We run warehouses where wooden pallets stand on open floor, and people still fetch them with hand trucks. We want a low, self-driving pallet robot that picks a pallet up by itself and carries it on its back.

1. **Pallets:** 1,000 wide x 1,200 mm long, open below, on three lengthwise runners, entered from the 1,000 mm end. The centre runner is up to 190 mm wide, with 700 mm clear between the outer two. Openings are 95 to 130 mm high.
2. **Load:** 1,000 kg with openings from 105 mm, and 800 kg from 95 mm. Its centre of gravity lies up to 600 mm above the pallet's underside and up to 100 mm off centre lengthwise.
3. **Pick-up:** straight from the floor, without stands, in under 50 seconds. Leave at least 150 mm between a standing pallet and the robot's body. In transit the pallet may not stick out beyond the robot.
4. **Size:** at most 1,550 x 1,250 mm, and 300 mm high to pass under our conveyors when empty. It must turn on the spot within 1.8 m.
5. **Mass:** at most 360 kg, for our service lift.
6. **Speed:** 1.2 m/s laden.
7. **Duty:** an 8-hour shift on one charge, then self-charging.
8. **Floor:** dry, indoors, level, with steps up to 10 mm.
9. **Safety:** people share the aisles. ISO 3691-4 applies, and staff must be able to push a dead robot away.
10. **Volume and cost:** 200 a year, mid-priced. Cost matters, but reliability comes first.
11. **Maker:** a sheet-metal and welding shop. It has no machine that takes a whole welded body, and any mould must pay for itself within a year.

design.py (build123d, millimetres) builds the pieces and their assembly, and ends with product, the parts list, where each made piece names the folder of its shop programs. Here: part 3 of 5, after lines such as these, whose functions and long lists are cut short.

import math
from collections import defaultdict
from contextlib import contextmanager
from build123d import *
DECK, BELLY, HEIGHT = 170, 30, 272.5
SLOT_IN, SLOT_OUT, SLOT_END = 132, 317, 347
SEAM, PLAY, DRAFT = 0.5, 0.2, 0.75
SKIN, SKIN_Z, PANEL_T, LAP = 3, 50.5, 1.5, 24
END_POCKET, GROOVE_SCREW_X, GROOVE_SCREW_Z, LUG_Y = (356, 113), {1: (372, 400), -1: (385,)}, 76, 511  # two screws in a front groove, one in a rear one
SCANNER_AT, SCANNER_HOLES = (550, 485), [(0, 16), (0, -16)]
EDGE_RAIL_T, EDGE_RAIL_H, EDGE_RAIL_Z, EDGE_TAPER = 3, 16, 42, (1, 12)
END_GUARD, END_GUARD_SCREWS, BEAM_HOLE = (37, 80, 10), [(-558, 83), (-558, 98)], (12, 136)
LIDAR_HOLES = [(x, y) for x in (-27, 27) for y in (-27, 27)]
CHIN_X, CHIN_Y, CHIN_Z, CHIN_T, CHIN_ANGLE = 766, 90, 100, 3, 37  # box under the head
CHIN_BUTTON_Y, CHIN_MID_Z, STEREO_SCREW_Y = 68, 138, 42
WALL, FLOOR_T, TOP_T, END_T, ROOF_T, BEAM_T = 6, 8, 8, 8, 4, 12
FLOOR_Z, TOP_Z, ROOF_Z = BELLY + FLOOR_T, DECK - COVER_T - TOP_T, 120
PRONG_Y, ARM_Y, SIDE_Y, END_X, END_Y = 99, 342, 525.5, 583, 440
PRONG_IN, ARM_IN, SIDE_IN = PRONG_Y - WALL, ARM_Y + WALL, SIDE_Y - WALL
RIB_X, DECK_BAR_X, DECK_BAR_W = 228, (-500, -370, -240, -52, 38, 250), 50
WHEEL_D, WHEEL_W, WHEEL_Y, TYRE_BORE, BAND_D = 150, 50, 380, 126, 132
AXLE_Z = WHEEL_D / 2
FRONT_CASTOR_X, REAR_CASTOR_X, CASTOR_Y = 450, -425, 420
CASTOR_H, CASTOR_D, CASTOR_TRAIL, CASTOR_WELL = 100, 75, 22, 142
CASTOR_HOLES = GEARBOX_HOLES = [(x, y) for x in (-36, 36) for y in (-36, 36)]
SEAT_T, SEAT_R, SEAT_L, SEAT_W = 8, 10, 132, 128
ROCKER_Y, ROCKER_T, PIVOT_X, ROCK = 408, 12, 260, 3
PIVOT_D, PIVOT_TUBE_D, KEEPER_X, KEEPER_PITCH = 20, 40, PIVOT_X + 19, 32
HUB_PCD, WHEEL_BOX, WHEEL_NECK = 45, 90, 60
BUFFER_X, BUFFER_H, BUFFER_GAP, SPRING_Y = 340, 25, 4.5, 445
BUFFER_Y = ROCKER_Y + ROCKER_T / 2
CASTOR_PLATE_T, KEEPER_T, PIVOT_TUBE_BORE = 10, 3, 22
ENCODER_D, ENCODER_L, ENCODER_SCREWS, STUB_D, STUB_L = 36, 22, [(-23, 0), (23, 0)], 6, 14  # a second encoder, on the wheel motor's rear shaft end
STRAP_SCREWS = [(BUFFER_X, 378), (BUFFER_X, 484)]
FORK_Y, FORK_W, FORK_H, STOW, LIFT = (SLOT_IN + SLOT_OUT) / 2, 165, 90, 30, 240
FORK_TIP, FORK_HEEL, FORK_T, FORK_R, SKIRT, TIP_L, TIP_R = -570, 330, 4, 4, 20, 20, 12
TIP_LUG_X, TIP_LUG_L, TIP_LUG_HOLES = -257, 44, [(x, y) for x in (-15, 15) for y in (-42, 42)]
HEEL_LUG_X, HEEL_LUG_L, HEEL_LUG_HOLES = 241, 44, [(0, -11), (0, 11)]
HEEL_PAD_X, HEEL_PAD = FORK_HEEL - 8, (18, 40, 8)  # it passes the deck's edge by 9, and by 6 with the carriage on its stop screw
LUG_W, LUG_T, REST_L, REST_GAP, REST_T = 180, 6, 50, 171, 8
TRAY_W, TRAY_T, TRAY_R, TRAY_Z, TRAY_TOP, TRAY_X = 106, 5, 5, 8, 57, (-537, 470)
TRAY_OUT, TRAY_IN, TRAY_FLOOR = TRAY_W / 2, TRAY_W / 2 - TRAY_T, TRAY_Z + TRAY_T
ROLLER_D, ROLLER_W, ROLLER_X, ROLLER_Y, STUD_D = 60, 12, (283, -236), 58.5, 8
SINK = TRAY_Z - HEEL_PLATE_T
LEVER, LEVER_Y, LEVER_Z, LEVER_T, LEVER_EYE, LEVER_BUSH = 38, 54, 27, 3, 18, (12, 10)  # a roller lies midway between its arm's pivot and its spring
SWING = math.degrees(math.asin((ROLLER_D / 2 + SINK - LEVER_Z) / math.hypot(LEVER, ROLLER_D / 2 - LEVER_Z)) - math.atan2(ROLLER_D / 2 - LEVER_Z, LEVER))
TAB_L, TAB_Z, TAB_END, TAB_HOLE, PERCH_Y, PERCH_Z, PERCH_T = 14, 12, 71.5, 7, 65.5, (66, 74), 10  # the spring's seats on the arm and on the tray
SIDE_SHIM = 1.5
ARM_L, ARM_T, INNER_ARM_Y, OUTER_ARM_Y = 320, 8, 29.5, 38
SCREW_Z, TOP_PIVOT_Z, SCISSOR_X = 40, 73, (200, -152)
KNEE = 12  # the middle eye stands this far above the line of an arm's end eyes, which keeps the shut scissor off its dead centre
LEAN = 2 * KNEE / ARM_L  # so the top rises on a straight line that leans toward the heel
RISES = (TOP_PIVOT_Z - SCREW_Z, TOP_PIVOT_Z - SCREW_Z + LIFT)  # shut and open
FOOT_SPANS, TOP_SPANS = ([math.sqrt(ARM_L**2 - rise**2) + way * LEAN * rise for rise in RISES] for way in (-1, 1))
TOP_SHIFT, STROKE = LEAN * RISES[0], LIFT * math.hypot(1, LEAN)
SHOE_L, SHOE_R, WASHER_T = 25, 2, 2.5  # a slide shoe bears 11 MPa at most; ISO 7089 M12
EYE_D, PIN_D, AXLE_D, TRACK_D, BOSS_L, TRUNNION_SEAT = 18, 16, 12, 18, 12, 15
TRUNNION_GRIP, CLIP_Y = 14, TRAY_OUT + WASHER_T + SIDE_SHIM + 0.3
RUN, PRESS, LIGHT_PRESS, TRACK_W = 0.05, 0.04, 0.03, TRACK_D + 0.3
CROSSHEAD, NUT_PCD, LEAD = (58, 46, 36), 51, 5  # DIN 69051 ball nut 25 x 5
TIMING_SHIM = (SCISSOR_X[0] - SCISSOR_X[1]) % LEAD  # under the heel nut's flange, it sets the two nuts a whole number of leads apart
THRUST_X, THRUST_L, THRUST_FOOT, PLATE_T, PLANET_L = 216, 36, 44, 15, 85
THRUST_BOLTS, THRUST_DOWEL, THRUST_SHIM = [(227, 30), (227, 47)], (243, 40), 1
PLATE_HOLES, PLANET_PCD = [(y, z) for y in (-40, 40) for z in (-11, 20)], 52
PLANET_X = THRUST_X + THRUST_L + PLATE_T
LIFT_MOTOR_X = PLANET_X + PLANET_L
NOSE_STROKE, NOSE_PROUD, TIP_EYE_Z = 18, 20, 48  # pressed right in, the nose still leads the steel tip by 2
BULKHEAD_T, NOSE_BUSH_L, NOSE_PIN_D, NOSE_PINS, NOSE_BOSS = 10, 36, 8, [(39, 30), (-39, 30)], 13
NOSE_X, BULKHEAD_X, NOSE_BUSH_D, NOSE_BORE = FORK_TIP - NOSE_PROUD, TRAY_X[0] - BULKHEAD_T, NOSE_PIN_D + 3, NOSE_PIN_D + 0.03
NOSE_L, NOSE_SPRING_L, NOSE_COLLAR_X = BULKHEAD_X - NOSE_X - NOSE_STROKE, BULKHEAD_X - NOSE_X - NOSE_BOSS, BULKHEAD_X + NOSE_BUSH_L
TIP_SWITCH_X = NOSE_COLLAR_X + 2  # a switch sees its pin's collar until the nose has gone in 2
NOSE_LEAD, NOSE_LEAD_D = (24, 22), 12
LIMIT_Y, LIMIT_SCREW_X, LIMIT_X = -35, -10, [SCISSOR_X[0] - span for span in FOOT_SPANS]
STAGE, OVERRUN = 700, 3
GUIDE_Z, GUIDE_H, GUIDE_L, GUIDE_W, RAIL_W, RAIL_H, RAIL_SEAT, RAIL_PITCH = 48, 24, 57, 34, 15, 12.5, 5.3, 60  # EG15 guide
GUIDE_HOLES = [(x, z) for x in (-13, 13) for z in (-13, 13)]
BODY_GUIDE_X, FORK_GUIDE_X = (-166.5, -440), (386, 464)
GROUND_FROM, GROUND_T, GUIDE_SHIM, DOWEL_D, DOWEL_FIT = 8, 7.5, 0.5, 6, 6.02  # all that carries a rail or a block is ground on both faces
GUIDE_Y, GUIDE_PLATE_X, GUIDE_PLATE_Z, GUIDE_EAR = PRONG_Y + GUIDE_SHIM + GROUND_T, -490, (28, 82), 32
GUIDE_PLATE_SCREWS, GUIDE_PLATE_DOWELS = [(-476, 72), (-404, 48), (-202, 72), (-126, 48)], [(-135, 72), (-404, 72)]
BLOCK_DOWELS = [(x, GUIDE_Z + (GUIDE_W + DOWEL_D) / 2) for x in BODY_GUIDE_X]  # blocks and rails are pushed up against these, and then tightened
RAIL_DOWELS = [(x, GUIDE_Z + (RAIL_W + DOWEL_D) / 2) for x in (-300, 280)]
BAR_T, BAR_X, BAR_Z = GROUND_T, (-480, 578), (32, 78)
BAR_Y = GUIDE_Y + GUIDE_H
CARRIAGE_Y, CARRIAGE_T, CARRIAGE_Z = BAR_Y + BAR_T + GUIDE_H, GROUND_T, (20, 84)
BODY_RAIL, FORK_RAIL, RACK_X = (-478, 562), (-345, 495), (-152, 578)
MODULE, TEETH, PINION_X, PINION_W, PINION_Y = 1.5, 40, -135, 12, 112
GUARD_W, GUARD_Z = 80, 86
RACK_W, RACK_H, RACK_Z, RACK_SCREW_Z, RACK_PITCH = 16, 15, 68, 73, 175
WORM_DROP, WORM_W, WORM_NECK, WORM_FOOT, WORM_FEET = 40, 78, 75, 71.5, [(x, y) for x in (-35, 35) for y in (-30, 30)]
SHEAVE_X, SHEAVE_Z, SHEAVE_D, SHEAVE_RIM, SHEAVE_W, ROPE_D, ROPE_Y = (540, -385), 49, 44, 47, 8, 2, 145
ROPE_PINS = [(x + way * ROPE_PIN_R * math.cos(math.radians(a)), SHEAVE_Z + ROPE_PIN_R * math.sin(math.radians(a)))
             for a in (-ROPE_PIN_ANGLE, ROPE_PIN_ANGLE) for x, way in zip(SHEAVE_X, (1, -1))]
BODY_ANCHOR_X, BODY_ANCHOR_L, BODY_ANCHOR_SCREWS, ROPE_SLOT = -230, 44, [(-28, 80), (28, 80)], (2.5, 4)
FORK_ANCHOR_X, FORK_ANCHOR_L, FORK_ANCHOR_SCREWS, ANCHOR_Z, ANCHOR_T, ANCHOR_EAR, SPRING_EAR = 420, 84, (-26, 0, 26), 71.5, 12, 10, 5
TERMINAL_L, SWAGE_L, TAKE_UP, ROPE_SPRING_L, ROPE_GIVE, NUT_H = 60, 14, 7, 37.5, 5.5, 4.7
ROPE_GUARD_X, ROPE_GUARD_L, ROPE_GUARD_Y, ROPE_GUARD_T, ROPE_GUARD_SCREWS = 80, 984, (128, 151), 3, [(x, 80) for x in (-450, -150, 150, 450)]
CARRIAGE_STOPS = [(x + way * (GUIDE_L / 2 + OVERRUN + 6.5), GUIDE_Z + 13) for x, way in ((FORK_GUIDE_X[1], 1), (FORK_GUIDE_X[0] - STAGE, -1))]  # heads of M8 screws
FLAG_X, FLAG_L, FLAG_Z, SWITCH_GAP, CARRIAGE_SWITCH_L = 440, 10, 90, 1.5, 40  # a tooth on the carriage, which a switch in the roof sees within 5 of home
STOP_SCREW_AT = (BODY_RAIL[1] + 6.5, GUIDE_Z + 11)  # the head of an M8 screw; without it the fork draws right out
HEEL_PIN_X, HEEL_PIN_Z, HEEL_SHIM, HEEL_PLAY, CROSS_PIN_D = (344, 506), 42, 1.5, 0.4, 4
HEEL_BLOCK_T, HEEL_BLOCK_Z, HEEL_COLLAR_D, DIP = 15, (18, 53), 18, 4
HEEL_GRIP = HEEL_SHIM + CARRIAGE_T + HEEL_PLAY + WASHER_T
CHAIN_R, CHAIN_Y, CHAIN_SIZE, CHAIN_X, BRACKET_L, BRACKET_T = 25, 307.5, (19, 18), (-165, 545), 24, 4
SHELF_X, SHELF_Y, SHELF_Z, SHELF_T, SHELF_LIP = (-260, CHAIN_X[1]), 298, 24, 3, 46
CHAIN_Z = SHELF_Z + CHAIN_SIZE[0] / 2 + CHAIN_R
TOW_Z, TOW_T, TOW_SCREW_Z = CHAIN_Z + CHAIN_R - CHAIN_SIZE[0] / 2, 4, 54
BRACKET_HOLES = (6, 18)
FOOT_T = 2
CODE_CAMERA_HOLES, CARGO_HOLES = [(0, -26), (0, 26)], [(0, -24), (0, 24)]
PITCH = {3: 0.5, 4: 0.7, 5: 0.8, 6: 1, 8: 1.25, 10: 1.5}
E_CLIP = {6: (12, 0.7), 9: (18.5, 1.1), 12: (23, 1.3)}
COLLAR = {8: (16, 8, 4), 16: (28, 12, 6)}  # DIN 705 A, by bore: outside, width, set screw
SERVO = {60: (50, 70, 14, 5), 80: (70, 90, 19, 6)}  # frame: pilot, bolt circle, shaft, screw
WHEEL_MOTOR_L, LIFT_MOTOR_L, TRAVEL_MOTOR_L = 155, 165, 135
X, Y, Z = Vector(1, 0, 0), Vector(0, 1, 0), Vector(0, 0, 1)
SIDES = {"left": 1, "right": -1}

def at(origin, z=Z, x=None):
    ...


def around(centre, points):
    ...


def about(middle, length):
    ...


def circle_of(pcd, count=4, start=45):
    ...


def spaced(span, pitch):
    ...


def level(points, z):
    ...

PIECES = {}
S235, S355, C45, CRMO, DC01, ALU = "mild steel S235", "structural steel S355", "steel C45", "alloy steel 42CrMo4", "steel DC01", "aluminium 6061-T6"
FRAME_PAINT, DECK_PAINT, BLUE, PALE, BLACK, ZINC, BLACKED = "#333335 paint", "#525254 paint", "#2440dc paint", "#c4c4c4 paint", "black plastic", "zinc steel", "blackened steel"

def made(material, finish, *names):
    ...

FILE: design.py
def bought(name, what, finish=None, grams=None, threads=None, **words):
    PIECES[name] = {key: value for key, value in dict(bought=what, finish=finish, grams=grams, threads=threads, **words).items() if value}


def threads(size, starts, way, depth, male=False, pitch=None):
    return [{"male": male, "d": size, "pitch": pitch or PITCH[size], "from": tuple(Vector(p)), "to": tuple(Vector(p) + way * depth)} for p in starts]


def seat_threads(frame, place):
    return threads(SERVO[frame][3], [(place * Pos(p)).position for p in circle_of(SERVO[frame][1])], -Plane(place).z_dir, 11)


made(S235, FRAME_PAINT, "Castor seat", "Chain shelf", "Chin skirt", "Chin floor", "Edge rail", "Bulkhead", "Heel plate", "Sole", "Guard cheek", "End guard", "Rope guard")
made(S355, FRAME_PAINT, "Prong floor", "Arm floor", "Prong wall", "Arm wall", "Side wall", "Arm rib", "Front plate", "Prong end", "Arm end", "Tunnel roof", "Top frame",
     "Fork rest", "Prong rest", "Housing lug", "Cross beam", "Rocker plate", "Castor plate", "Pivot tube", "Fork tray", "Foot boss", "Arm stud", "Spring perch", "Heel block", "Heel pin")
made(S355, DECK_PAINT, "Deck bar")
made(S235, DECK_PAINT, "Left cover", "Right cover", "Prong cover", "Front cover", "Head plate")
made(DC01, BLUE, "Side panel", "Plain panel")
made("rubber EPDM", "#8c8c8c rubber", "Deck strip")
made("ABS", BLUE, "Front left housing", "Front right housing", "Rear left housing", "Rear right housing")
made("ABS", "#434345 plastic", "Head shell")
made("ABS", "#c4c4c4 plastic", "Fork nose")
made("resin", "#14e65a plastic", "Front lens", "Rear lens")
made("ABS", "#525254 plastic", "Guard lid")
made(ALU, "aluminium", "Guard ring", "Gearbox plate")
made(S355, PALE, "Fork top")  # the folded top and tray are of the cold-forming grade S355MC
made("wear steel 450 HB", PALE, "Top rail")  # weldable high-strength plate: a wooden pallet's middle board bears right over a slot
made(S235, PALE, "Fork tip")
made(S235, ZINC, "Axle keeper", "Switch pad", "Spring strap", "Body anchor", "Fork anchor", "Tow arm", "Heel pad")
made(DC01, BLACKED, "Thrust shim", "Timing shim")
made(S355, ZINC, "Slide bar", "Left guide plate", "Right guide plate")
made(S355, BLACKED, "Left carriage", "Right carriage", "Tip lug", "Heel lug", "Inner tie", "Outer tie", "Scissor arm", "Roller axle")
made(S235, BLACKED, "Left roller arm", "Right roller arm")
made(CRMO, BLACKED, "Middle pin", "Foot pin", "Trunnion", "Top axle", "Rocker pin", "Pinion")
made(C45, BLACKED, "Bearing cartridge", "Crosshead", "Thrust block", "Rack", "Cross shaft", "Sheave", "Sheave pin", "Wheel hub", "Spring spigot", "Pinion spacer")
made("stainless steel 303", "stainless steel", "Nose pin")
made("phosphor bronze", "bronze", "Pivot bush", "Slide shoe", "Nose bush")
made("spring steel", BLACKED, "Rocker spring", "Nose spring", "Roller spring", "Rope spring")
made("FR4", "green plastic", "Motion board")

WHEEL_SERVO = "servo motor frame 80, 48 V 750 W 2.39 N m 3000 rpm IP65, with 24 V spring brake, absolute BiSS encoder and rear shaft end"
SPEED_ENCODER = "hollow-shaft incremental encoder 36 mm, bore 6, 256 pulses, 24 V push-pull, IP65, M8 socket"
LIFT_SERVO = "servo motor frame 60, 48 V 600 W 1.91 N m 3000 rpm, with built-in CANopen drive, spring brake and absolute encoder"
TRAVEL_SERVO = "servo motor frame 60, 48 V 400 W 1.27 N m 3000 rpm, with built-in CANopen drive, quick-stop input, spring brake and absolute encoder"
WHEEL_REDUCER = "right-angle planetary gearbox size 90, 15:1, sealed flange output on taper roller bearings"
LIFT_REDUCER = "planetary gearbox size 60, 20:1, keyed hollow output"
WORM_REDUCER = "worm gearbox NMRV040, 60:1, hollow output 18"
BALL_SCREW = "ball screw 25x5 rolled, machined end, with two flanged four-circuit nuts (each Ca 17 kN, C0a 48 kN) and wipers"
TYRE = "polyurethane tyre 150x50, 93 Shore A, cast on a steel band"
CASTOR = "twin-wheel swivel castor 75 mm, polyurethane, 350 kg"
FORK_ROLLER = "polyurethane roller 60x12 on a sealed ball bearing, bore 8, 80 kg"
THRUST_BEARING = "axial angular contact bearing ZKLN2052-2RS 20x52x28, Ca 26 kN, C0a 47 kN"
bought("Wheel motor", WHEEL_SERVO, "black paint", 2700, threads(3, level(ENCODER_SCREWS, WHEEL_MOTOR_L), -Z, 8))
bought("Wheel motor shaft", WHEEL_SERVO, "steel", 700)
bought("Speed encoder", SPEED_ENCODER, "aluminium", 70)
bought("Encoder hub", SPEED_ENCODER, "steel", 9)
bought("Wheel gearbox", WHEEL_REDUCER, "aluminium", 3600, threads(8, GEARBOX_HOLES, Z, 16) + seat_threads(80, at((-WHEEL_NECK, 0, WHEEL_BOX / 2), -X)))
bought("Wheel flange", WHEEL_REDUCER, "steel", 1300, threads(6, level(circle_of(HUB_PCD, 6, 0), -ROCKER_T - 13), Z, 12))
bought("Wheel gearbox input", WHEEL_REDUCER, "steel", 120)
bought("Tyre", TYRE, "black rubber", 250, material="TPU")
bought("Tyre band", TYRE, "steel", 480, material=S235)
bought("Castor base", CASTOR, ZINC, 550)
bought("Castor swivel", CASTOR, BLACKED, 600)
bought("Castor wheel", CASTOR, "black rubber", 900)
bought("Rocker buffer", "rubber buffer 20x25 with M6 stud", "black rubber", 18, threads(6, [(0, 0, WALL)], -Z, WALL, True), material="rubber NR")
bought("Rocker bush", "PTFE-lined wrapped bush 20x23x20", "bronze", 15)
bought("Arm bush", "PTFE-lined wrapped bush 16x18x8", "bronze", 3)
bought("Lift motor", LIFT_SERVO, "black paint", 2000)
bought("Lift motor shaft", LIFT_SERVO, "steel", 400)
bought("Lift gearbox", LIFT_REDUCER, "aluminium", 950, threads(5, circle_of(PLANET_PCD), Z, 10) + seat_threads(60, at((0, 0, PLANET_L))))
bought("Lift gearbox output", LIFT_REDUCER, "steel", 200)
bought("Lift gearbox input", LIFT_REDUCER, "steel", 90)
bought("Ball screw", BALL_SCREW, "steel", 2800, threads(20, [(0, 0, THRUST_X - TRAY_X[0] + 46)], -Z, 13, True, 1))
bought("Ball nut", BALL_SCREW, "steel", 380)
bought("Thrust bearing", THRUST_BEARING, "steel", 200)
bought("Thrust bearing inner", THRUST_BEARING, "steel", 110)
bought("Screw locknut", "precision locknut M20x1", BLACKED, 40, threads(20, [(0, 0)], Z, 10, pitch=1))
bought("Fork roller", FORK_ROLLER, "#c8782d plastic", 80)
bought("Roller inner ring", FORK_ROLLER, "steel", 5)
bought("Roller arm bush", "sintered bronze bush ISO 2795 8x12x10", "bronze", 5)
bought("Tip switch", "flat two-wire inductive switch 8x23x7.4, range 2.5 mm, for 24 V with test pulses, with lead", "#e08a1e plastic", 6)
for name in ("Heel shim", "Side shim"):
    bought(name, "shim ring DIN 988 12x18x1.5", "steel", material="spring steel")
bought("Guide shim", "shim ring DIN 988 6x12x0.5", "steel", material="spring steel")
bought("Pull dowel", "dowel pin with internal thread, ISO 8735 10x20", "steel", 10, threads(6, [(0, 0, 20)], -Z, 10))
bought("Torque bush", "bonded rubber bush 6x16x8 on a steel sleeve 12 long", "black rubber", 9, material="rubber NR")
for bore, (outside, width, size) in COLLAR.items():
    bought(f"Collar {bore}", f"shaft collar DIN 705 A {bore}x{outside}x{width}", ZINC, None, threads(size, [(outside / 2, 0, width / 2)], -X, size), material=S235)
    bought(f"Set screw M{size}x{size}", f"ISO4026 M{size}x{size}", BLACKED)
bought("Tip eye", "photocell 100 mm, 24 V, JST GH socket", BLACK, 12)
bought("Limit switch", "flat inductive switch 8x23x7.4, range 2.5 mm, 24 V, with lead", "#e08a1e plastic", 6)
bought("Travel motor", TRAVEL_SERVO, "black paint", 1550)
bought("Travel motor shaft", TRAVEL_SERVO, "steel", 300)
bought("Worm gearbox", WORM_REDUCER, "aluminium", 1500, threads(6, level(WORM_FEET, -WORM_FOOT), Z, 16) + seat_threads(60, at((WORM_NECK, 0, -WORM_DROP), X)))
bought("Worm wheel", WORM_REDUCER, "bronze", 550)
bought("Worm", WORM_REDUCER, "steel", 250)
for name, size in (("Shaft bearing", 6002), ("Sheave bearing", 608)):
    bought(name, f"BEARING {size}")
    bought(name + " inner", f"BEARING {size}")
for form, width, length in (("B", 5, 10), ("A", 5, 25), ("A", 6, 50)):
    bought(f"Key {width}x{length}", f"parallel key DIN 6885 {form} {width}x{width}x{length}", "steel", material=C45)
for name, span in (("Body", BODY_RAIL), ("Fork", FORK_RAIL)):
    guide = f"linear guide EG15, rail {span[1] - span[0]} long with two sealed blocks"
    bought(f"{name} guide rail", guide, "steel", round(1.25 * (span[1] - span[0])))
    bought(f"{name} guide block", guide, "steel", 150, threads(4, level(GUIDE_HOLES, GUIDE_H), -Z, 6))
bought("Slide buffer", "FOOT 8x5")
bought("Rope terminal", "swaged rope stud M5x74", "stainless steel", 12, threads(5, [(0, 0)], Z, TERMINAL_L, True))
bought("Guard spacer", "spacer 16x4.3x6", ZINC, material=S235)
bought("Carriage switch", "inductive switch M8x1, 40 long, 24 V, with lead", "steel", 18, threads(8, [(0, 0)], Z, CARRIAGE_SWITCH_L, True, 1))
bought("Travel switch", "inductive switch M8x1, 24 V, with lead", "steel", 15, threads(8, [(0, 0)], Z, 30, True, 1))
bought("Energy chain", "energy chain 15x11 inside, R25, 790 long, self-supporting to 900, opening links, with its fixed end bracket and tie comb", BLACK, 210, material="PA6")
bought("Chain bracket", "end bracket with tie comb for an energy chain", BLACK, 4, material="PA6")
bought("Battery", "NMC lithium-ion battery 50.4 V 40 Ah, certified to IEC 62619, with BMS, protection, thermistors, CAN, a 50 A fuse, a switched charge port fused at 25 A and two handles", "#2f5f8f paint", 16000)
bought("Wheel driver", "servo drive 48 V 20 A, 60 A peak, CANopen, two-channel STO, quick-stop input, BiSS input, encoder output, brake output with release input, DC bus and CAN looped through", "black anodised aluminium", 420)
bought("Breaker", "panel battery isolator and circuit breaker 80 V DC 40 A, lockable, shrouded terminals", BLACK, 160)
bought("Contactor", "DC contactor 100 A, 24 V coil with suppressor, with precharge", "#d8d8d0 plastic", 350)
bought("Fuse block", "fuse block 80 V with negative bus: switched 20 A, 20 A, 10 A; unswitched 7.5 A", "#b02a22 plastic", 260)
bought("Converter", "DC-DC converter 48 V to 24 V 150 W, input to 72 V, common negative", "aluminium", 380)
bought("Computer", "fanless navigation computer 24 V 25 W, two Ethernet ports, terminated CAN, speaker output, dual-band Wi-Fi", "black anodised aluminium", 600)
bought("Safety controller", "safety controller 24 V, 24 inputs, 8 safe outputs, 2 test outputs, two-axis speed monitor for two encoders an axis, CAN, PL d", "#e6c619 plastic", 180)
bought("Display", "5 inch touch display, USB-C", "#3a3a3c plastic", 320)
bought("Corner scanner", "laser scanner 270 deg, 24 V 3 W, two safe outputs, warning output, six field sets on four inputs, with lead", BLACK, 190, threads(4, SCANNER_HOLES, -Z, 8))
bought("Lidar", "navigation lidar 24 V 5 W, Ethernet, with leads", BLACK, 420, threads(4, LIDAR_HOLES, Z, 8))
bought("Code camera", "floor code camera with ring light, 24 V 4 W, Ethernet", BLACK, 220, threads(4, CODE_CAMERA_HOLES, Z, 10))
bought("Cargo sensor", "optical cargo sensor 24 V, with lead", BLACK, 60, threads(4, CARGO_HOLES, -Z, 8))

bought("Stereo camera", "stereo depth camera, USB", BLACK, 90, threads(4, [(side * STEREO_SCREW_Y, 0) for side in (1, -1)], -Z, 8))
bought("Slot eye", "photocell 300 mm, 24 V, M5 socket", BLACK, 18)
bought("Charge plate", "two-pole charging contact plate 60 V 30 A on an insulating base", "copper", 210)
bought("Speaker", "loudspeaker 50 mm 8 ohm 5 W", BLACK, 70)
bought("Antenna", "dual-band Wi-Fi antenna, adhesive, with coax lead", BLACK, 25)
bought("Light strip", "flexible LED strip 24 V 2 W, green and red, with lead", "white plastic", 8)
bought("Side strip", "pressure-sensitive safety edge 22x16.5, 1110 long, preformed, 8k2, M5 socket", "#2c2c2e rubber", 366, material="rubber EPDM")
bought("Front strip", "pressure-sensitive safety edge 22x16.5, 1560 long, preformed, 8k2, M5 socket", "#2c2c2e rubber", 510, material="rubber EPDM")
bought("Chin strip", "pressure-sensitive safety edge 22x16.5, 710 long, preformed, 8k2, M5 socket", "#2c2c2e rubber", 230, material="rubber EPDM")
BUTTON_THREAD = threads(22, [(0, 0)], -Z, 14, True, 1)
bought("Stop button", "emergency stop button 22 mm, two NC contacts, 24 V", "#ee3a3a plastic", 45, BUTTON_THREAD)
bought("Push button", "push button 22 mm, one NO contact, 24 V", "stainless steel", 30, BUTTON_THREAD)
bought("Key switch", "key switch 22 mm, one NO contact, 24 V 3 A", "stainless steel", 50, BUTTON_THREAD)
bought("Button nut", "panel nut M22x1", ZINC, 6, threads(22, [(0, 0)], Z, 4, pitch=1))
bought("Board spacer", "spacer 6x3.2x10", "white plastic", material="PA6")
bought("Panel spacer", "spacer 12x5.3x7.5", BLACK, material="PA6")
bought("Grommet", "grommet for a 30 hole in 6 mm plate", "black rubber", material="rubber EPDM")
bought("Thick grommet", "grommet for a 30 hole in 8 mm plate", "black rubber", material="rubber EPDM")
bought("Small grommet", "grommet for a 12 hole in 10 mm plate", "black rubber", material="rubber EPDM")
bought("Tie mount", "adhesive cable tie mount 12x12", "white plastic", material="PA6")
for name, what in {"Insert M3": "INSERT M3x5", "Insert M4": "INSERT M4x6", "Dowel 3x18": "ISO2338 3x18", "Dowel 4x20": "ISO2338 4x20", "Dowel 6x12": "ISO2338 6x12", "Nut M5": "ISO4032 M5",
                   "Thin nut M8": "ISO4035 M8x1", "Washer M12": "ISO7089 M12", "Rescue socket": "JACK 5.5x2.1"}.items():
    bought(name, what)
for groove in E_CLIP:
    bought(f"Clip {groove}", f"DIN6799 {groove}")

# ---------------------------------------------------------------- layout, in the order of assembly
PLACES, BODIES = defaultdict(list), defaultdict(list, frame=[])
JOINS, JOINTS, LOOPS, COUPLES, FOLLOWERS, STOPS, SPRINGS, ROPES, DRIVES, TOOLS, WHEELS = ([] for _ in range(11))
STEPS = [[]]
# Screws into metal are set with thread locker.
CAP, BUTTON, SUNK = ("Cap screw", "ISO4762"), ("Button screw", "ISO7380"), ("Sunk screw", "ISO10642")


def place(name, *places, body="frame"):
    """Adds copies of a piece to a body, and gives their names."""
    names = [f"{name}-{len(PLACES[name]) + k + 1}" for k in range(len(places))]
    PLACES[name] += places
    BODIES[body] += names
    return names


def step(names, *moves, **words):
    """One step of the order; the moves lead from the place outward."""
    if len(moves) > 1:
        words["path"] = [tuple(move) for move in moves]
    elif moves:
        words.update({"from": tuple(moves[0].normalized()), "travel": round(moves[0].length)})
    STEPS[-1].append({"put": list(names), **words})
    return names


def join(how, names, *others):
    JOINS.extend([name, other, how] for name in names for group in others for other in group)
    return names


def pair(how, names, others):
    JOINS.extend([name, other, how] for name, other in zip(names, others))
    return names


@contextmanager
def bench(name, *moves):
    """What is built aside, and then put in as one."""
    STEPS.append([])
    yield
    steps = STEPS.pop()
    STEPS[-1].append({"group": name, "steps": steps})
    step(["@" + name], *moves)


def screws(kind, size, length, frame, points, out=Z, body="frame", then=(), finish=BLACKED, **words):
    """Screws at points of a frame, their heads toward out."""
    name = f"{kind[0]} M{size}x{length}"
    bought(name, f"{kind[1]} M{size}x{length}", finish)
    places = [frame * at(p, out) for p in points]
    return step(place(name, *places, body=body), Plane(places[0]).z_dir * (length + 2), *then, **words)


def clips(groove, places, body):
    return step(place(f"Clip {groove}", *places, body=body), Plane(places[0]).x_dir * -E_CLIP[groove][0])


def set_screws(bore, places, body):
    """Tightens the set screws of collars."""
    outside, width, size = COLLAR[bore]
    step(place(f"Set screw M{size}x{size}", *[spot * at((outside / 2 - RUN / 2, 0, width / 2), X) for spot in places], body=body), Z * 20)


def upright(side, y, thickness, x=0):
    """A plate drawn in x and z, standing between y and y + thickness on that side."""
    return at((x, max(side * y, side * (y + thickness)), 0), -Y)


def joint(name, kind, on, point, axis, moves=None, **words):
    JOINTS.append({"name": name, "type": kind, "on": on, "moves": moves or name, "at": tuple(Vector(point)), "axis": tuple(axis), **words})


def servo(name, frame, seat, body, rotor):
    """A servo on its gearbox, its shaft keyed in the input hub."""
    case, shaft = place(name, seat, body=body), place(name + " shaft", seat, body=rotor)
    step(case + shaft, Plane(seat).z_dir * 60)
    screws(CAP, SERVO[frame][3], 16, seat, level(circle_of(SERVO[frame][1]), 8), body=body)
    joint(rotor, "hinge", body, seat.position, Plane(seat).z_dir)
    return case + shaft


HOME = Location()
FRAME = {}


def weld_frame():
    """MIG welded in a fixture, then powder coated."""
    def weld(name, spot, move, *to):
        return join("weld", step(place(name, spot), move), *to)

    floor = step(place("Prong floor", Pos(0, 0, BELLY)))
    front = weld("Front plate", at((END_X, 0, 0), X), X * 50, floor)
    prong, arm, outer, ends, roofs = {}, {}, {}, {}, {}
    for side in (1, -1):
        prong[side] = weld("Prong wall", upright(side, PRONG_IN, WALL), Z * 150, floor, front)
        arm[side] = weld("Arm wall", upright(side, ARM_Y, WALL), Z * 150, front)
        FRAME["floor", side] = weld("Arm floor", at((0, 0, BELLY + FLOOR_T * (side < 0)), Z * side), Z * -50, arm[side])
        outer[side] = weld("Side wall", upright(side, SIDE_IN, WALL), Z * 150, FRAME["floor", side])
        ends[side] = weld("Arm end", at((-END_X - END_T * (side > 0), 0, 0), X * side, Y * side), X * -50, arm[side])
        ends[side] += weld("Arm rib", at((RIB_X + WALL * (side < 0), 0, 0), X * side, Y * side), Z * 150, arm[side], outer[side])
        for x in about(PINION_X, GUARD_W):
            ends[side] += weld("Guard cheek", at((x - side * ROOF_T / 2, 0, 0), X * side, Y * side), Z * 100, prong[side])
        ends[side] += weld("Castor seat", at((REAR_CASTOR_X, side * (ARM_IN + SEAT_W / 2), CASTOR_H), Z, X * side), Z * 100, arm[side])
        roofs[side] = weld("Tunnel roof", at((0, 0, ROOF_Z - ROOF_T * (side > 0)), Z * side), Z * 100, prong[side], arm[side], front)
        FRAME["shelf", side] = weld("Chain shelf", at((sum(SHELF_X) / 2, 0, 0), Z, X * side), Z * -100, arm[side], FRAME["floor", side])
        FRAME["rests", side] = []
        for x in (TIP_LUG_X, HEEL_LUG_X):
            for name, y, way, wall in (("Prong rest", PRONG_Y, side, prong), ("Fork rest", ARM_Y, -side, arm)):
                FRAME["rests", side] += weld(name, at((x, side * y, STOW + FORK_H - FORK_T - LUG_T - REST_T), Z, X * way), Z * 100, wall[side])
        for end in (1, -1):
            for x in GROOVE_SCREW_X[end]:
                weld("Housing lug", upright(side, LUG_Y - WALL, WALL, end * x), Z * 150, FRAME["floor", side])
    rear = weld("Prong end", at((-END_X - END_T, 0, 0), X), X * -50, floor, *prong.values())
    beam = weld("Cross beam", at((SLOT_END, 0, 0), X), Z * 100, *prong.values(), *arm.values(), *roofs.values())
    top = weld("Top frame", Pos(0, 0, TOP_Z), Z * 50, front, rear, beam, *prong.values(), *arm.values(), *outer.values(), *ends.values())
    skirt = weld("Chin skirt", HOME, Z * -150, top, front)
    chin = weld("Chin floor", Pos(0, 0, CHIN_Z - ROOF_T), Z * -100, skirt, front)
    for side in (1, -1):
        FRAME["rail", side] = weld("Edge rail", at((0, 0, EDGE_RAIL_Z), Z * side), Z * -50, FRAME["floor", side])
    FRAME.update(floor=floor, front=front, top=top, chin=chin, skirt=skirt, prong=prong, arm=arm, outer=outer, roof=roofs)


def fit_castor(name, x, side, carrier):
    seat = Pos(x, side * CASTOR_Y, CASTOR_H)
    axle = Vector(x - CASTOR_TRAIL, side * CASTOR_Y, CASTOR_D / 2)
    wheels = place("Castor wheel", at(axle - Y * 28, Y), body=f"{name} wheel")
    step(place("Castor base", seat, body=carrier) + place("Castor swivel", seat, body=f"{name} swivel") + wheels, Z * -120)
    screws(CAP, 8, 14, seat, level(CASTOR_HOLES, -5), -Z, carrier)
    joint(f"{name} swivel", "hinge", carrier, seat.position, Z)
    joint(f"{name} wheel", "hinge", f"{name} swivel", axle, Y)
    WHEELS.append([f"{name} wheel", *wheels])


def fit_running_gear(hand, side):
    """The rocker shares its load between the drive wheel and the front castor."""
    rocker, wheel, rotor, out = f"{hand} rocker", f"{hand} wheel", f"{hand} wheel rotor", Y * side
    fit_castor(f"{hand} rear castor", REAR_CASTOR_X, side, "frame")
    upper = step(place("Rocker buffer", at((BUFFER_X, side * BUFFER_Y, TOP_Z + WALL), -Z)), Z * -160)
    box = at((0, side * (ROCKER_Y + ROCKER_T), AXLE_Z), out)
    with bench(rocker, Z * -200):
        plate = step(place("Rocker plate", upright(side, ROCKER_Y, ROCKER_T), body=rocker))
        tube = join("weld", step(place("Pivot tube", at((PIVOT_X, side * (ARM_IN + SEAM), AXLE_Z), out), body=rocker), out * 120), plate)
        seat = join("weld", step(place("Castor plate", at((0, 0, CASTOR_H + CASTOR_PLATE_T * (side < 0)), Z * side), body=rocker), X * 250), plate)
        for y, way in ((ARM_IN + SEAM, out), (SIDE_IN - SEAM, -out)):
            join("press", step(place("Rocker bush", at((PIVOT_X, side * y, AXLE_Z), way), body=rocker), way * -30), tube)
        join("press", step(place("Spring spigot", at((BUFFER_X, side * SPRING_Y, CASTOR_H + WALL), -Z), body=rocker), Z * -100), seat)
        motor_face = at(box.position + out * WHEEL_BOX / 2 - X * WHEEL_NECK, -X, Z)
        flange, hub_in = place("Wheel flange", box, body=wheel), place("Wheel gearbox input", motor_face, body=rotor)
        step(place("Wheel gearbox", box, body=rocker) + flange + hub_in, out * 150)
        screws(BUTTON, 8, 25, box, level(GEARBOX_HOLES, -ROCKER_T), -Z, rocker)
        motor = servo("Wheel motor", 80, motor_face, rocker, rotor)
        tail = motor_face * Pos(0, 0, WHEEL_MOTOR_L)
        step(place("Speed encoder", tail, body=rocker) + place("Encoder hub", tail * Pos(0, 0, PLAY / 2), body=rotor), X * -30)
        screws(CAP, 3, 8, tail, level(ENCODER_SCREWS, FOOT_T), body=rocker)
        with bench(wheel, out * -80):
            rim = at((0, side * (WHEEL_Y + WHEEL_W / 2), AXLE_Z), -out)
            hub = step(place("Wheel hub", rim, body=wheel))
            tyre = place("Tyre", rim, body=wheel)
            step(join("glue", place("Tyre band", rim, body=wheel), hub) + tyre, out * 60)  # retaining compound, against the shoulder
        screws(CAP, 6, 20, rim, level(circle_of(HUB_PCD, 6, 0), 20), body=wheel)
        fit_castor(f"{hand} front castor", FRONT_CASTOR_X, side, rocker)
    step(place("Rocker pin", at((PIVOT_X, side * ARM_Y, AXLE_Z), out)), out * 220)
    keeper = at((KEEPER_X, side * SIDE_Y, AXLE_Z), out)
    step(place("Axle keeper", keeper), X * 10, out * 40)
    screws(BUTTON, 5, 8, keeper, [(0, z, KEEPER_T) for z in about(0, KEEPER_PITCH)])
    foot = Vector(BUFFER_X, side * SPRING_Y, BELLY)
    spring = step(place("Rocker spring", Pos(foot)), Z * -100)
    with bench(f"{hand} spring strap", Z * -60):
        strap = step(place("Spring strap", at((0, 0, BELLY - WALL * (side > 0)), Z * side)))
        join("press", step(place("Spring spigot", Pos(foot - Z * WALL)), Z * 30), strap)
        lower = step(place("Rocker buffer", Pos(BUFFER_X, side * BUFFER_Y, BELLY - WALL)), Z * 30)
    screws(BUTTON, 8, 25, HOME, [(x, side * y, BELLY - WALL) for x, y in STRAP_SCREWS], -Z)  # long enough to draw the spring up
    joint(rocker, "hinge", "frame", (PIVOT_X, side * BUFFER_Y, AXLE_Z), Y, range=[-ROCK, ROCK], holds_by="load")  # the floor sets it; a 15 step stays within its swing
    joint(wheel, "hinge", rocker, (0, side * WHEEL_Y, AXLE_Z), Y)
    STOPS.extend({"joint": rocker, "at": angle, "between": plate + buffer} for angle, buffer in ((-ROCK, upper), (ROCK, lower)))
    SPRINGS.append({"copy": spring[0], "from": ["frame", tuple(foot)], "to": [rocker, (foot.X, foot.Y, CASTOR_H)]})
    COUPLES.append({"follows": rotor, "drive": wheel, "ratio": 15 * side, "between": hub_in + flange, "unit": True})
    DRIVES.append({"joint": wheel, "by": motor, "rated": 33, "peak": 90, "speed": 1200, "brake": True})
    WHEELS.append([wheel, *tyre])


def build_scissor(name, fork, fixed, tray, top, walls, crosshead):
    """Two welded pairs of arms on a loose middle pin: the outer pair is pinned to the tray, the inner pair to the crosshead."""
    inner, outer, nut = (f"{name} {part}" for part in ("inner arms", "outer arms", "nut"))
    moving, hinged = fixed - FOOT_SPANS[0], fixed + TOP_SHIFT
    sliding = hinged - TOP_SPANS[0]
    middle = ((fixed + moving) / 2, SCREW_Z + RISES[0] / 2 + KNEE * (fixed - sliding) / ARM_L)
    across = lambda x, z, y: fork * at((x, y, z), Y, Z)
    with bench(name, Z * 120):
        for body, tie_name, y, foot, head in ((inner, "Inner tie", INNER_ARM_Y, moving, hinged), (outer, "Outer tie", OUTER_ARM_Y, fixed, sliding)):
            face = math.copysign(1, foot - head)
            with bench(body, Z * 80):
                tube = step(place(tie_name, across(head, TOP_PIVOT_Z, -y), body=body))
                seats = {way: fork * at((foot, way * (y + ARM_T / 2) - face * ARM_T / 2, SCREW_Z), Y * face, (head - foot, 0, RISES[0])) for way in (1, -1)}
                arms = {way: join("weld", step(place("Scissor arm", seat, body=body), Y * way * 30), tube) for way, seat in seats.items()}
                for way, arm in arms.items():
                    bushes = place("Arm bush", *[fork * at((x, way * y, z), Y * way) for x, z in ((foot, SCREW_Z), middle)], body=body)
                    join("press", step(bushes, Y * way * 20), arm)
        rings = [across(*middle, y) for y in (RUN - INNER_ARM_Y, INNER_ARM_Y - RUN - COLLAR[PIN_D][1])]
        step(place(f"Collar {PIN_D}", *rings, body=inner), Z * 60)
        step(place("Middle pin", across(*middle, 0.5 - OUTER_ARM_Y - ARM_T), body=inner), Y * 120)
        set_screws(PIN_D, rings, inner)
    for way in (1, -1):
        pin = fork * at((fixed, way * (TRAY_OUT + BOSS_L), SCREW_Z), Y * -way)
        join("press", step(place("Foot pin", pin, body=tray), Y * way * 40), walls[fixed, way])
        pin = fork * at((moving, way * (CROSSHEAD[0] / 2 - TRUNNION_GRIP), SCREW_Z), Y * way)
        join("press", step(place("Trunnion", pin, body=nut), Y * way * 60), crosshead)
        pin_end(fork, moving, SCREW_Z, way, nut, tray)
    point = lambda x, z: (fork * Pos(x, 0, z)).position
    joint(outer, "hinge", tray, point(fixed, SCREW_Z), Y)
    joint(inner, "hinge", outer, point(*middle), Y)
    joint(nut, "slide", tray, point(moving, SCREW_Z), X)
    for bodies, x, z in (([inner, top], hinged, TOP_PIVOT_Z), ([inner, nut], moving, SCREW_Z)):
        LOOPS.append({"between": bodies, "at": tuple(point(x, z)), "axis": tuple(Y)})
    return [(hinged, inner, None), (sliding, outer, top)]


def pin_end(fork, x, z, way, body, slides_in):
    """What carries a scissor's pin in a wall, between picked shims: a shoe and its washer in a slot, or a flanged bush in a hole."""
    flange = TRAY_OUT + PLAY + WASHER_T
    seat, way_in = lambda y: fork * at((x, way * y, z), Y * -way), (Y * way * 18, Z * -80)
    if slides_in:
        shoe = f"{body} {'left' if way > 0 else 'right'} shoe"
        step(place("Side shim", seat(TRAY_IN - PLAY), body=body), *way_in)
        step(place("Slide shoe", seat(TRAY_OUT), body=shoe), *way_in)
        joint(shoe, "slide", slides_in, seat(TRAY_OUT - TRAY_T / 2).position, X)
        LOOPS.append({"between": [body, shoe], "at": tuple(seat(TRAY_OUT - TRAY_T / 2).position), "axis": tuple(Y)})
    step(place("Washer M12" if slides_in else "Pivot bush", seat(flange), body=body), *way_in)
    step(place("Side shim", seat(flange + SIDE_SHIM), body=body), *way_in)
    clips(9, [fork * at((x, way * CLIP_Y, z), Y * way, Z)], body)


def fit_roller(name, station, face, tray):
    """A roller on its sprung arm. The screw through the spring holds it at 70 N, and sets the empty fork's height."""
    way, swing = SIDES[face], f"{name} arm"
    out = Y * way
    axle, pivot = (lambda y, x=x, z=z: station * at((x, way * y, z), out, Z) for x, z in ((0, ROLLER_D / 2), (LEVER, LEVER_Z)))
    with bench(swing, out * 40):
        arm = step(place(f"{face.title()} roller arm", station, body=swing))
        join("weld", step(place("Roller axle", axle(LEVER_Y + 0.5), body=swing), out * 20), arm)  # a plug weld, flush
        join("press", step(place("Roller arm bush", pivot(LEVER_Y), body=swing), out * 20), arm)
    clips(6, [pivot(LEVER_Y + LEVER_BUSH[1] + 0.1)], tray)
    foot, head = (station * Pos(-LEVER, way * PERCH_Y, z) for z in (TAB_Z + LEVER_T, PERCH_Z[0]))
    spring = step(place("Roller spring", foot, body=tray), out * 40)
    stop = screws(BUTTON, 5, 60, station, [(-LEVER, way * PERCH_Y, TAB_Z)], -Z, tray)
    step(place("Roller inner ring", axle(ROLLER_Y), body=swing) + place("Fork roller", axle(ROLLER_Y), body=name), out * 40)
    clips(6, [axle(ROLLER_Y + ROLLER_W - 3)], swing)
    joint(swing, "hinge", tray, pivot(LEVER_Y + LEVER_BUSH[1] / 2).position, Y, range=[0, SWING], holds_by="load")  # the sole meets the floor at the end of its swing
    joint(name, "hinge", swing, axle(ROLLER_Y).position, Y)  # the floor turns it once the tray is down
    STOPS.append({"joint": swing, "at": 0, "between": arm + stop})
    SPRINGS.append({"copy": spring[0], "from": [swing, tuple(foot.position)], "to": [tray, tuple(head.position)]})


def build_fork(hand, side):
    fork = Pos(0, side * FORK_Y, STOW)
    tray, top, spindle, rotor, nose = (f"{hand} {part}" for part in ("tray", "fork top", "lift screw", "lift rotor", "nose"))
    scissors = [f"{hand} {end} scissor" for end in ("heel", "tip")]
    axis = lambda x: fork * at((x, 0, SCREW_Z), X)
    wall = lambda x, z, way, y=TRAY_IN + 1: fork * at((x, way * y, z), Y * way, Z)
    base, bosses = step(place("Fork tray", fork, body=tray)), {}
    bulkhead = join("weld", step(place("Bulkhead", fork * at((BULKHEAD_X, 0, 0), X), body=tray), X * -30), base)
    for way in (1, -1):
        for x in SCISSOR_X:
            bosses[x, way] = join("weld", step(place("Foot boss", fork * at((x, way * TRAY_OUT, SCREW_Z), Y * way), body=tray), Y * way * 30), base)
        join("weld", step(place("Arm stud", *[wall(x + LEVER, LEVER_Z, way) for x in ROLLER_X], body=tray), Y * way * 30), base)  # plug welds from inside, flush
        perches = [fork * at((x - LEVER - way * PERCH_T / 2, 0, 0), X * way, Y * way) for x in ROLLER_X]
        join("weld", step(place("Spring perch", *perches, body=tray), Y * way * 30), base)
    heel = join("weld", step(place("Heel block", fork * upright(-side, TRAY_IN - HEEL_BLOCK_T, HEEL_BLOCK_T), body=tray), Z * 60), base)
    heel_pins = place("Heel pin", *[wall(x, HEEL_PIN_Z, -side, TRAY_IN - HEEL_BLOCK_T + 2) for x in HEEL_PIN_X], body=tray)
    join("weld", step(heel_pins, Y * -side * 40), heel)
    for name in ("Heel plate", "Sole"):
        join("weld", step(place(name, fork * Pos(0, 0, SINK), body=tray), Z * -30), base)  # stitched
    for name, z in (("Switch pad", TRAY_FLOOR), ("Limit switch", TRAY_FLOOR + KEEPER_T)):
        step(place(name, *[fork * Pos(x, LIMIT_Y, z) for x in LIMIT_X], body=tray), Z * 80)
    screws(BUTTON, 3, 10, fork, [(x + LIMIT_SCREW_X, LIMIT_Y, TRAY_FLOOR + KEEPER_T + 3.4) for x in LIMIT_X], body=tray)
    step(place("Tip switch", *[fork * at((TIP_SWITCH_X, y, TRAY_FLOOR), Z, -X) for y, _ in NOSE_PINS], body=tray), Z * 80)
    screws(BUTTON, 3, 8, fork, [(TIP_SWITCH_X - LIMIT_SCREW_X, y, TRAY_FLOOR + 3.4) for y, _ in NOSE_PINS], body=tray)
    on_pins = lambda x: [fork * at((x, *pin), X, Z) for pin in NOSE_PINS]
    join("press", step(place("Nose bush", *on_pins(BULKHEAD_X), body=tray), X * 15, Z * 80), bulkhead)
    join("snap", step(place("Small grommet", fork * at((BULKHEAD_X - 2, *NOSE_LEAD), X), body=tray), X * -20), bulkhead)
    with bench(nose, X * -90):
        cap = step(place("Fork nose", fork * Pos(NOSE_X, 0, 0), body=nose))
        join("glue", step(place("Tip eye", fork * Pos(NOSE_X, 0, TIP_EYE_Z), body=nose), X * 30), cap)
        join("glue", step(place("Nose pin", *on_pins(NOSE_X + SKIN), body=nose), X * 30), cap)  # in a jig
        seats = on_pins(NOSE_X + NOSE_BOSS)
        for spring, seat in zip(step(place("Nose spring", *seats, body=nose), X * 80), seats):
            SPRINGS.append({"copy": spring, "from": [nose, tuple(seat.position)], "to": [tray, tuple(seat.position + X * NOSE_SPRING_L)]})
    step(place(f"Collar {NOSE_PIN_D}", *on_pins(NOSE_COLLAR_X), body=nose), X * 15, Z * 80)
    set_screws(NOSE_PIN_D, on_pins(NOSE_COLLAR_X), nose)
    lanes = fork_lanes(fork, side, tray, base[0])

    with bench(spindle, Z * 120):
        shaft, heads, nuts = step(place("Ball screw", axis(TRAY_X[0] + 2), body=spindle)), [], []
        for name, x, shim in zip(scissors, SCISSOR_X, (TIMING_SHIM, 0)):
            face = axis(x - FOOT_SPANS[0] - CROSSHEAD[2] / 2)
            flange = face * Pos(0, 0, -shim)
            heads.append(step(place("Crosshead", face, body=f"{name} nut"), X * -480))
            nuts.append(step(place("Ball nut", flange, body=f"{name} nut"), X * -480))
            for way in (1, -1) if shim else ():
                step(place("Timing shim", at(flange.position, X, Y * way), body=f"{name} nut"), Y * way * 40)
            screws(CAP, 6, 20, flange, level(circle_of(NUT_PCD), -10), -Z, f"{name} nut")
        step(place("Thrust block", axis(THRUST_X), body=tray), X * 120)
        step(place("Thrust bearing", axis(THRUST_X + 8), body=tray) + place("Thrust bearing inner", axis(THRUST_X + 8), body=spindle), X * 100)
        step(place("Screw locknut", axis(THRUST_X + THRUST_L), body=spindle), X * 60)
        step(place("Key 5x25", fork * Pos(THRUST_X + 62, 0, SCREW_Z + 4), body=spindle), Z * 40)
        with bench(f"{hand} lift gearbox", X * 70):
            output, hub = place("Lift gearbox output", axis(PLANET_X - 2), body=spindle), place("Lift gearbox input", axis(LIFT_MOTOR_X), body=rotor)
            step(place("Lift gearbox", axis(PLANET_X), body=tray) + output + hub)
            step(place("Gearbox plate", axis(PLANET_X - PLATE_T), body=tray), X * -30)
            screws(CAP, 5, 16, axis(PLANET_X - PLATE_T), level(circle_of(PLANET_PCD), 7), -Z, tray)
        screws(CAP, 6, 25, axis(PLANET_X), PLATE_HOLES, body=tray)
        motor = servo("Lift motor", 60, axis(LIFT_MOTOR_X), tray, rotor)
    for way in (1, -1):
        step(place("Thrust shim", fork * upright(way, TRAY_IN - THRUST_SHIM, THRUST_SHIM), body=tray), Z * 60)
        screws(CAP, 10, 16, fork, [(x, way * TRAY_OUT, z) for x, z in THRUST_BOLTS], Y * way, tray)
        join("press", step(place("Pull dowel", wall(*THRUST_DOWEL, way, TRAY_OUT - 20), body=tray), Y * way * 40), base)
    wire_fork(hand, side, fork, lanes, motor[0], f"@{spindle}")
    axles = [axle for name, x, head in zip(scissors, SCISSOR_X, heads) for axle in build_scissor(name, fork, x, tray, top, bosses, head)]

    with bench(top, Z * 80):
        deck, lugs = step(place("Fork top", fork, body=top)), []
        join("weld", step(place("Fork tip", fork * Pos(FORK_TIP, 0, FORK_H - SKIRT), body=top), X * -30), deck)
        join("weld", step(place("Top rail", *[fork * upright(way, TRAY_IN, TRAY_T) for way in (1, -1)], body=top), Z * -40), deck)
        for name, x, points in (("Tip lug", TIP_LUG_X, TIP_LUG_HOLES), ("Heel lug", HEEL_LUG_X, HEEL_LUG_HOLES)):
            lugs += step(place(name, fork * Pos(x, 0, FORK_H - FORK_T - LUG_T), body=top), Y * 200)
            screws(SUNK, 5, 10, fork * Pos(x, 0, FORK_H), points, body=top, finish=ZINC)
        step(place("Heel pad", fork * Pos(HEEL_PAD_X, 0, FORK_H - FORK_T - HEEL_PAD[2]), body=top), Z * -40)
        screws(SUNK, 5, 10, fork * Pos(HEEL_PAD_X, 0, FORK_H), HEEL_LUG_HOLES, body=top, finish=ZINC)
    for x, body, slides_in in axles:
        step(place("Top axle", fork * at((x, -CLIP_Y - 3.15, TOP_PIVOT_Z), Y), body=body), Y * 150)
        for way in (1, -1):
            pin_end(fork, x, TOP_PIVOT_Z, way, body, slides_in)
    for face in SIDES:
        for k, x in enumerate(ROLLER_X, 1):
            fit_roller(f"{hand} fork {face} roller {k}", fork * Pos(x, 0, 0), face, tray)

    lift = f"{hand} lift"
    joint(lift, "slide", tray, (fork * Pos(0, 0, FORK_H)).position, Vector(LEAN, 0, 1).normalized(), top, range=[0, STROKE])
    joint(spindle, "hinge", tray, axis(THRUST_X).position, X)
    joint(nose, "slide", tray, (fork * Pos(BULKHEAD_X, 0, NOSE_PINS[0][1])).position, X, range=[0, NOSE_STROKE], holds_by="load")
    STOPS.append({"joint": nose, "at": NOSE_STROKE, "between": cap + bulkhead})
    COUPLES.append({"follows": spindle, "drive": f"{scissors[0]} nut", "ratio": -360 / LEAD, "between": shaft + nuts[0], "unit": True})
    COUPLES.append({"follows": rotor, "drive": spindle, "ratio": 20, "between": hub + output, "unit": True})
    # The screw pulls load / (tan of the arms' slope + LEAN): for 500 kg, 27 kN with the top at 90, 25 at 95 and 22 at 105, the lowest opening for a full load.
    # The servo is limited to 32 N m on the screw, or 36 kN. The forces stated are those with the scissors shut, and the speed is the stroke's mean
    DRIVES.append({"joint": lift, "by": motor, "rated": 5900, "peak": 6100, "speed": 18, "brake": True})
    TOOLS.append({"on": deck[0], "at": tuple((fork * Pos(0, 0, FORK_H)).position), "payload_kg": 500})
    # The closing scissors set the top's lugs on their rests, and then draw the tray up off the floor.
    FOLLOWERS.append({"joint": f"{hand} heel float", "between": [lugs[0], FRAME["rests", side][0]], "toward": -1})
    return heel_pins


def fit_guide(hand, side):
    """The blocks go on their plate at the bench. Shims under its four screws take up the wall's bow, and two dowels fix it: one in a hole, one in a slot."""
    out = Y * side
    across = lambda points, y, way=1: [at((x, side * y, z), out * way) for x, z in points]
    with bench(f"{hand} guide plate", out * 15, Z * -150):
        plate = step(place(f"{hand.title()} guide plate", upright(side, GUIDE_Y - GROUND_T, GROUND_T)))
        join("press", step(place("Dowel 6x12", *across(BLOCK_DOWELS, GUIDE_Y - GROUND_T)), out * 20), plate)
        join("press", step(place("Dowel 6x12", *across(GUIDE_PLATE_DOWELS, GUIDE_Y - 1, -1)), out * -20), plate)
        blocks = step(place("Body guide block", *across([(x, GUIDE_Z) for x in BODY_GUIDE_X], BAR_Y, -1)), out * 30)
        screws(CAP, 4, 8, HOME, [(x, side * (GUIDE_Y - GROUND_T + 4.2), z) for middle in BODY_GUIDE_X for x, z in around((middle, GUIDE_Z), GUIDE_HOLES)], -out)
        step(place("Guide shim", *across(GUIDE_PLATE_SCREWS, PRONG_Y)), out * -20)
    screws(CAP, 6, 14, HOME, [(x, side * GUIDE_Y, z) for x, z in GUIDE_PLATE_SCREWS], out)
    step(place("End guard", upright(side, PRONG_Y, END_GUARD[2])), out * 20, Z * -120)
    screws(BUTTON, 5, 16, HOME, [(x, side * (PRONG_Y + END_GUARD[2]), z) for x, z in END_GUARD_SCREWS], out)
    return blocks


def fit_fork_anchor(hand, side, cart):
    """The front stud is locked in its ear by a nut on each face; two nuts on the rear one bear on the spring. Gives the body and x at which each rope leaves its stud."""
    tensioner, (rear, front) = f"{hand} rope tensioner", about(FORK_ANCHOR_X, FORK_ANCHOR_L)
    on_rope = lambda x, way=1: at((x, side * ROPE_Y, ANCHOR_Z), X * way)
    tips, seats = (front - ANCHOR_EAR - NUT_H - 2, rear - TAKE_UP + TERMINAL_L), (rear + SPRING_EAR, rear + SPRING_EAR + ROPE_SPRING_L)
    with bench(f"{hand} fork anchor", Z * 40):
        step(place("Fork anchor", at((FORK_ANCHOR_X, side * CARRIAGE_Y, ANCHOR_Z + side * ANCHOR_T / 2), Z * -side), body=cart))
        with bench(f"{hand} front stud", X * 30):
            step(place("Rope terminal", on_rope(tips[0]), body=cart))
            step(place("Nut M5", on_rope(front), body=cart), X * -30)
        step(place("Nut M5", on_rope(front - ANCHOR_EAR, -1), body=cart), X * -10, Z * 30)
        spring = step(place("Rope spring", on_rope(seats[0]), body=cart), Z * 30)
        step(place("Rope terminal", on_rope(tips[1], -1), body=tensioner), X * -TERMINAL_L)
        for k in (0, 1):
            step(place("Nut M5", on_rope(seats[1] + k * NUT_H), body=tensioner), X * 14, Z * 30)
    joint(tensioner, "slide", cart, on_rope(rear + SPRING_EAR / 2).position, -X, range=[0, ROPE_GIVE], holds_by="load")  # the rope holds it against its spring
    SPRINGS.append({"copy": spring[0], "from": [cart, tuple(on_rope(seats[0]).position)], "to": [tensioner, tuple(on_rope(seats[1]).position)]})
    return (cart, tips[0] + TERMINAL_L + SWAGE_L), (tensioner, tips[1] - TERMINAL_L - SWAGE_L)

def fit_fork(hand, side, blocks):
    """The rack runs the slide bar out; ropes round the bar's sheaves run the carriage out as far again."""
    bar, cart, out = f"{hand} slide", f"{hand} carriage", Y * side
    across = lambda x, y, z, way=1: at((x, side * y, z), out * way)
    bracket_screws = [(-x, 0, BRACKET_T) for x in BRACKET_HOLES]
    step(place("Energy chain", Pos(CHAIN_X[1], side * CHAIN_Y, CHAIN_Z)), in_place="threaded")
    screws(SUNK, 4, 8, Pos(CHAIN_X[0], side * CHAIN_Y, SHELF_Z), bracket_screws)
    with bench(f"{hand} fork and slide", X * -1250):  # its rail is fed into the two blocks on the body
        heel_pins = build_fork(hand, side)
        step(place("Heel shim", *[across(x, CARRIAGE_Y + CARRIAGE_T, HEEL_PIN_Z + STOW) for x in HEEL_PIN_X], body=f"{hand} tray"), out * -25)
        with bench(bar, out * -60):
            beam = step(place("Slide bar", upright(side, BAR_Y, BAR_T), body=bar))
            join("press", step(place("Dowel 6x12", *[across(x, BAR_Y + BAR_T / 2 - 6, z) for x, z in RAIL_DOWELS], body=bar), out * -30), beam)
            for name, span, y, way, xs in (("Body", BODY_RAIL, BAR_Y, -1, ()), ("Fork", FORK_RAIL, BAR_Y + BAR_T, 1, FORK_GUIDE_X)):
                runners = place("Fork guide block", *[across(x, y, GUIDE_Z) for x in xs], body=cart)
                step(place(f"{name} guide rail", across(sum(span) / 2, y, GUIDE_Z, way), body=bar) + runners, out * way * 40)
                covered = [x for x in spaced(span, RAIL_PITCH) if any(abs(x - middle) < GUIDE_L / 2 + 5 for middle in xs)]
                for group, shift in (([x for x in spaced(span, RAIL_PITCH) if x not in covered], 0), (covered, -2 * RAIL_PITCH))[:1 + bool(covered)]:
                    screws(CAP, 4, 14, across(0, y, GUIDE_Z, way), [(x, 0, RAIL_H - RAIL_SEAT) for x in group], body=bar, aside={runner: (shift, 0, 0) for runner in runners if shift})
            ends = screws(CAP, 8, 8, HOME, [(x, side * (BAR_Y + BAR_T), z) for x, z in CARRIAGE_STOPS], out, bar)
            rack = step(place("Rack", at((sum(RACK_X) / 2, side * (BAR_Y - RACK_W / 2), RACK_Z), Z, X * side), body=bar), Z * 30)
            screws(SUNK, 4, 20, across(0, BAR_Y - RACK_W, RACK_SCREW_Z, -1), [(x, 0) for x in spaced(RACK_X, RACK_PITCH)], body=bar)
            for x, end in zip(SHEAVE_X, ("front", "rear")):
                name, seat = f"{hand} {end} sheave", across(x, ROPE_Y - 3, SHEAVE_Z)
                join("press", step(place("Sheave pin", across(x, BAR_Y + 0.5, SHEAVE_Z), body=bar), out * 30), beam)
                with bench(name, out * 30):
                    sheave = step(place("Sheave", across(x, ROPE_Y - SHEAVE_W / 2, SHEAVE_Z), body=name))
                    step(join("press", place("Sheave bearing", seat, body=name), sheave) + place("Sheave bearing inner", seat, body=bar), out * 20)
                clips(6, [seat * Pos(0, 0, 7)], bar)
                joint(name, "hinge", bar, seat.position, Y)
            join("press", step(place("Dowel 3x18", *[across(x, BAR_Y, z) for x, z in ROPE_PINS], body=bar), out * 30), beam)
            plate = step(place(f"{hand.title()} carriage", upright(side, CARRIAGE_Y, CARRIAGE_T), body=cart), out * 30)
            face = side * (CARRIAGE_Y + CARRIAGE_T)
            screws(SUNK, 4, 12, HOME, [(x, face, z) for middle in FORK_GUIDE_X for x, z in around((middle, GUIDE_Z), GUIDE_HOLES)], out, cart)
            rope_ends = fit_fork_anchor(hand, side, cart)
            screws(SUNK, 4, 16, HOME, [(FORK_ANCHOR_X + x, face, ANCHOR_Z) for x in FORK_ANCHOR_SCREWS], out, cart)
            step(place("Tow arm", at((CHAIN_X[1] - BRACKET_L / 2, 0, 0), Z, X * side), body=cart), out * 20)
            screws(CAP, 4, 10, HOME, [(CHAIN_X[1] - x, face + side * TOW_T, TOW_SCREW_Z) for x in BRACKET_HOLES], out, cart)
            seat = Pos(CHAIN_X[1], side * CHAIN_Y, TOW_Z)
            step(place("Chain bracket", seat, body=cart), Z * 20)
            screws(SUNK, 4, 8, seat, bracket_screws, body=cart)
        pins = [across(x, FORK_Y - TRAY_OUT - HEEL_GRIP, HEEL_PIN_Z + STOW) for x in HEEL_PIN_X]
        step(place("Washer M12", *pins, body=f"{hand} tray"), out * -10, Z * 80)
        dowels = place("Dowel 4x20", *[Pos(pin.position - out * CROSS_PIN_D / 2 - Z * 10) for pin in pins], body=f"{hand} tray")
        pair("press", step(dowels, Z * 80), heel_pins)
    stop = screws(CAP, 8, 8, HOME, [(STOP_SCREW_AT[0], side * BAR_Y, STOP_SCREW_AT[1])], -out, bar, then=(Z * -80,))
    under = at((BODY_ANCHOR_X, 0, BELLY - WALL), Z, X * side)
    step(place("Body anchor", under), Z * -40)
    screws(BUTTON, 6, 12, under, BODY_ANCHOR_SCREWS, -Z)
    under = at((ROPE_GUARD_X, 0, BELLY - WALL - ROPE_GUARD_T), Z, X * side)
    with bench(f"{hand} rope guard", Z * -40):
        step(place("Rope guard", under))
        step(place("Guard spacer", *[under * Pos(*p, ROPE_GUARD_T) for p in ROPE_GUARD_SCREWS]), Z * 20)
    screws(SUNK, 4, 16, under, ROPE_GUARD_SCREWS, -Z)
    over_flag = lambda z: Pos(FLAG_X, side * (CARRIAGE_Y + CARRIAGE_T / 2), z)
    step(place("Carriage switch", over_flag(FLAG_Z + SWITCH_GAP)), Z * 90)
    step(place("Thin nut M8", over_flag(ROOF_Z)), Z * 60)

    first, second = f"{hand} travel first stage", f"{hand} travel second stage"
    joint(first, "slide", "frame", (BODY_GUIDE_X[0], side * BAR_Y, GUIDE_Z), -X, bar, range=[0, STAGE])
    joint(second, "slide", bar, (FORK_GUIDE_X[0], side * CARRIAGE_Y, GUIDE_Z), -X, cart, range=[-OVERRUN, STAGE + OVERRUN])
    # The heel's slots also let the fork pitch, settle on its sole, and sink 4 more into a dip of the floor
    joint(f"{hand} heel float", "slide", cart, (HEEL_PIN_X[0], face, HEEL_PIN_Z + STOW), Z, f"{hand} tray", range=[-STOW, 0])
    STOPS.append({"joint": first, "at": STAGE, "between": stop + blocks[:1]})
    STOPS.extend({"joint": second, "at": reach, "between": [head, runner]} for reach, head, runner in zip((-OVERRUN, STAGE + OVERRUN), ends, runners[::-1]))
    COUPLES.append({"follows": second, "drive": first, "ratio": 1, "cable": True})
    for x, way, (body, end) in zip(SHEAVE_X, (1, -1), rope_ends):
        y, r = side * ROPE_Y, SHEAVE_D / 2
        ROPES.append({"d": ROPE_D, "finish": "stainless steel", "through": [
            ["frame", (BODY_ANCHOR_X + way * BODY_ANCHOR_L / 2, y, SHEAVE_Z - r), (way, 0, 0)], [bar, (x, y, SHEAVE_Z - r), (way, 0, 0)], [bar, (x + way * r, y, SHEAVE_Z), (0, 0, 1)],
            [bar, (x, y, SHEAVE_Z + r), (-way, 0, 0)], [body, (end, y, ANCHOR_Z), (-way, 0, 0)]]})
    return rack
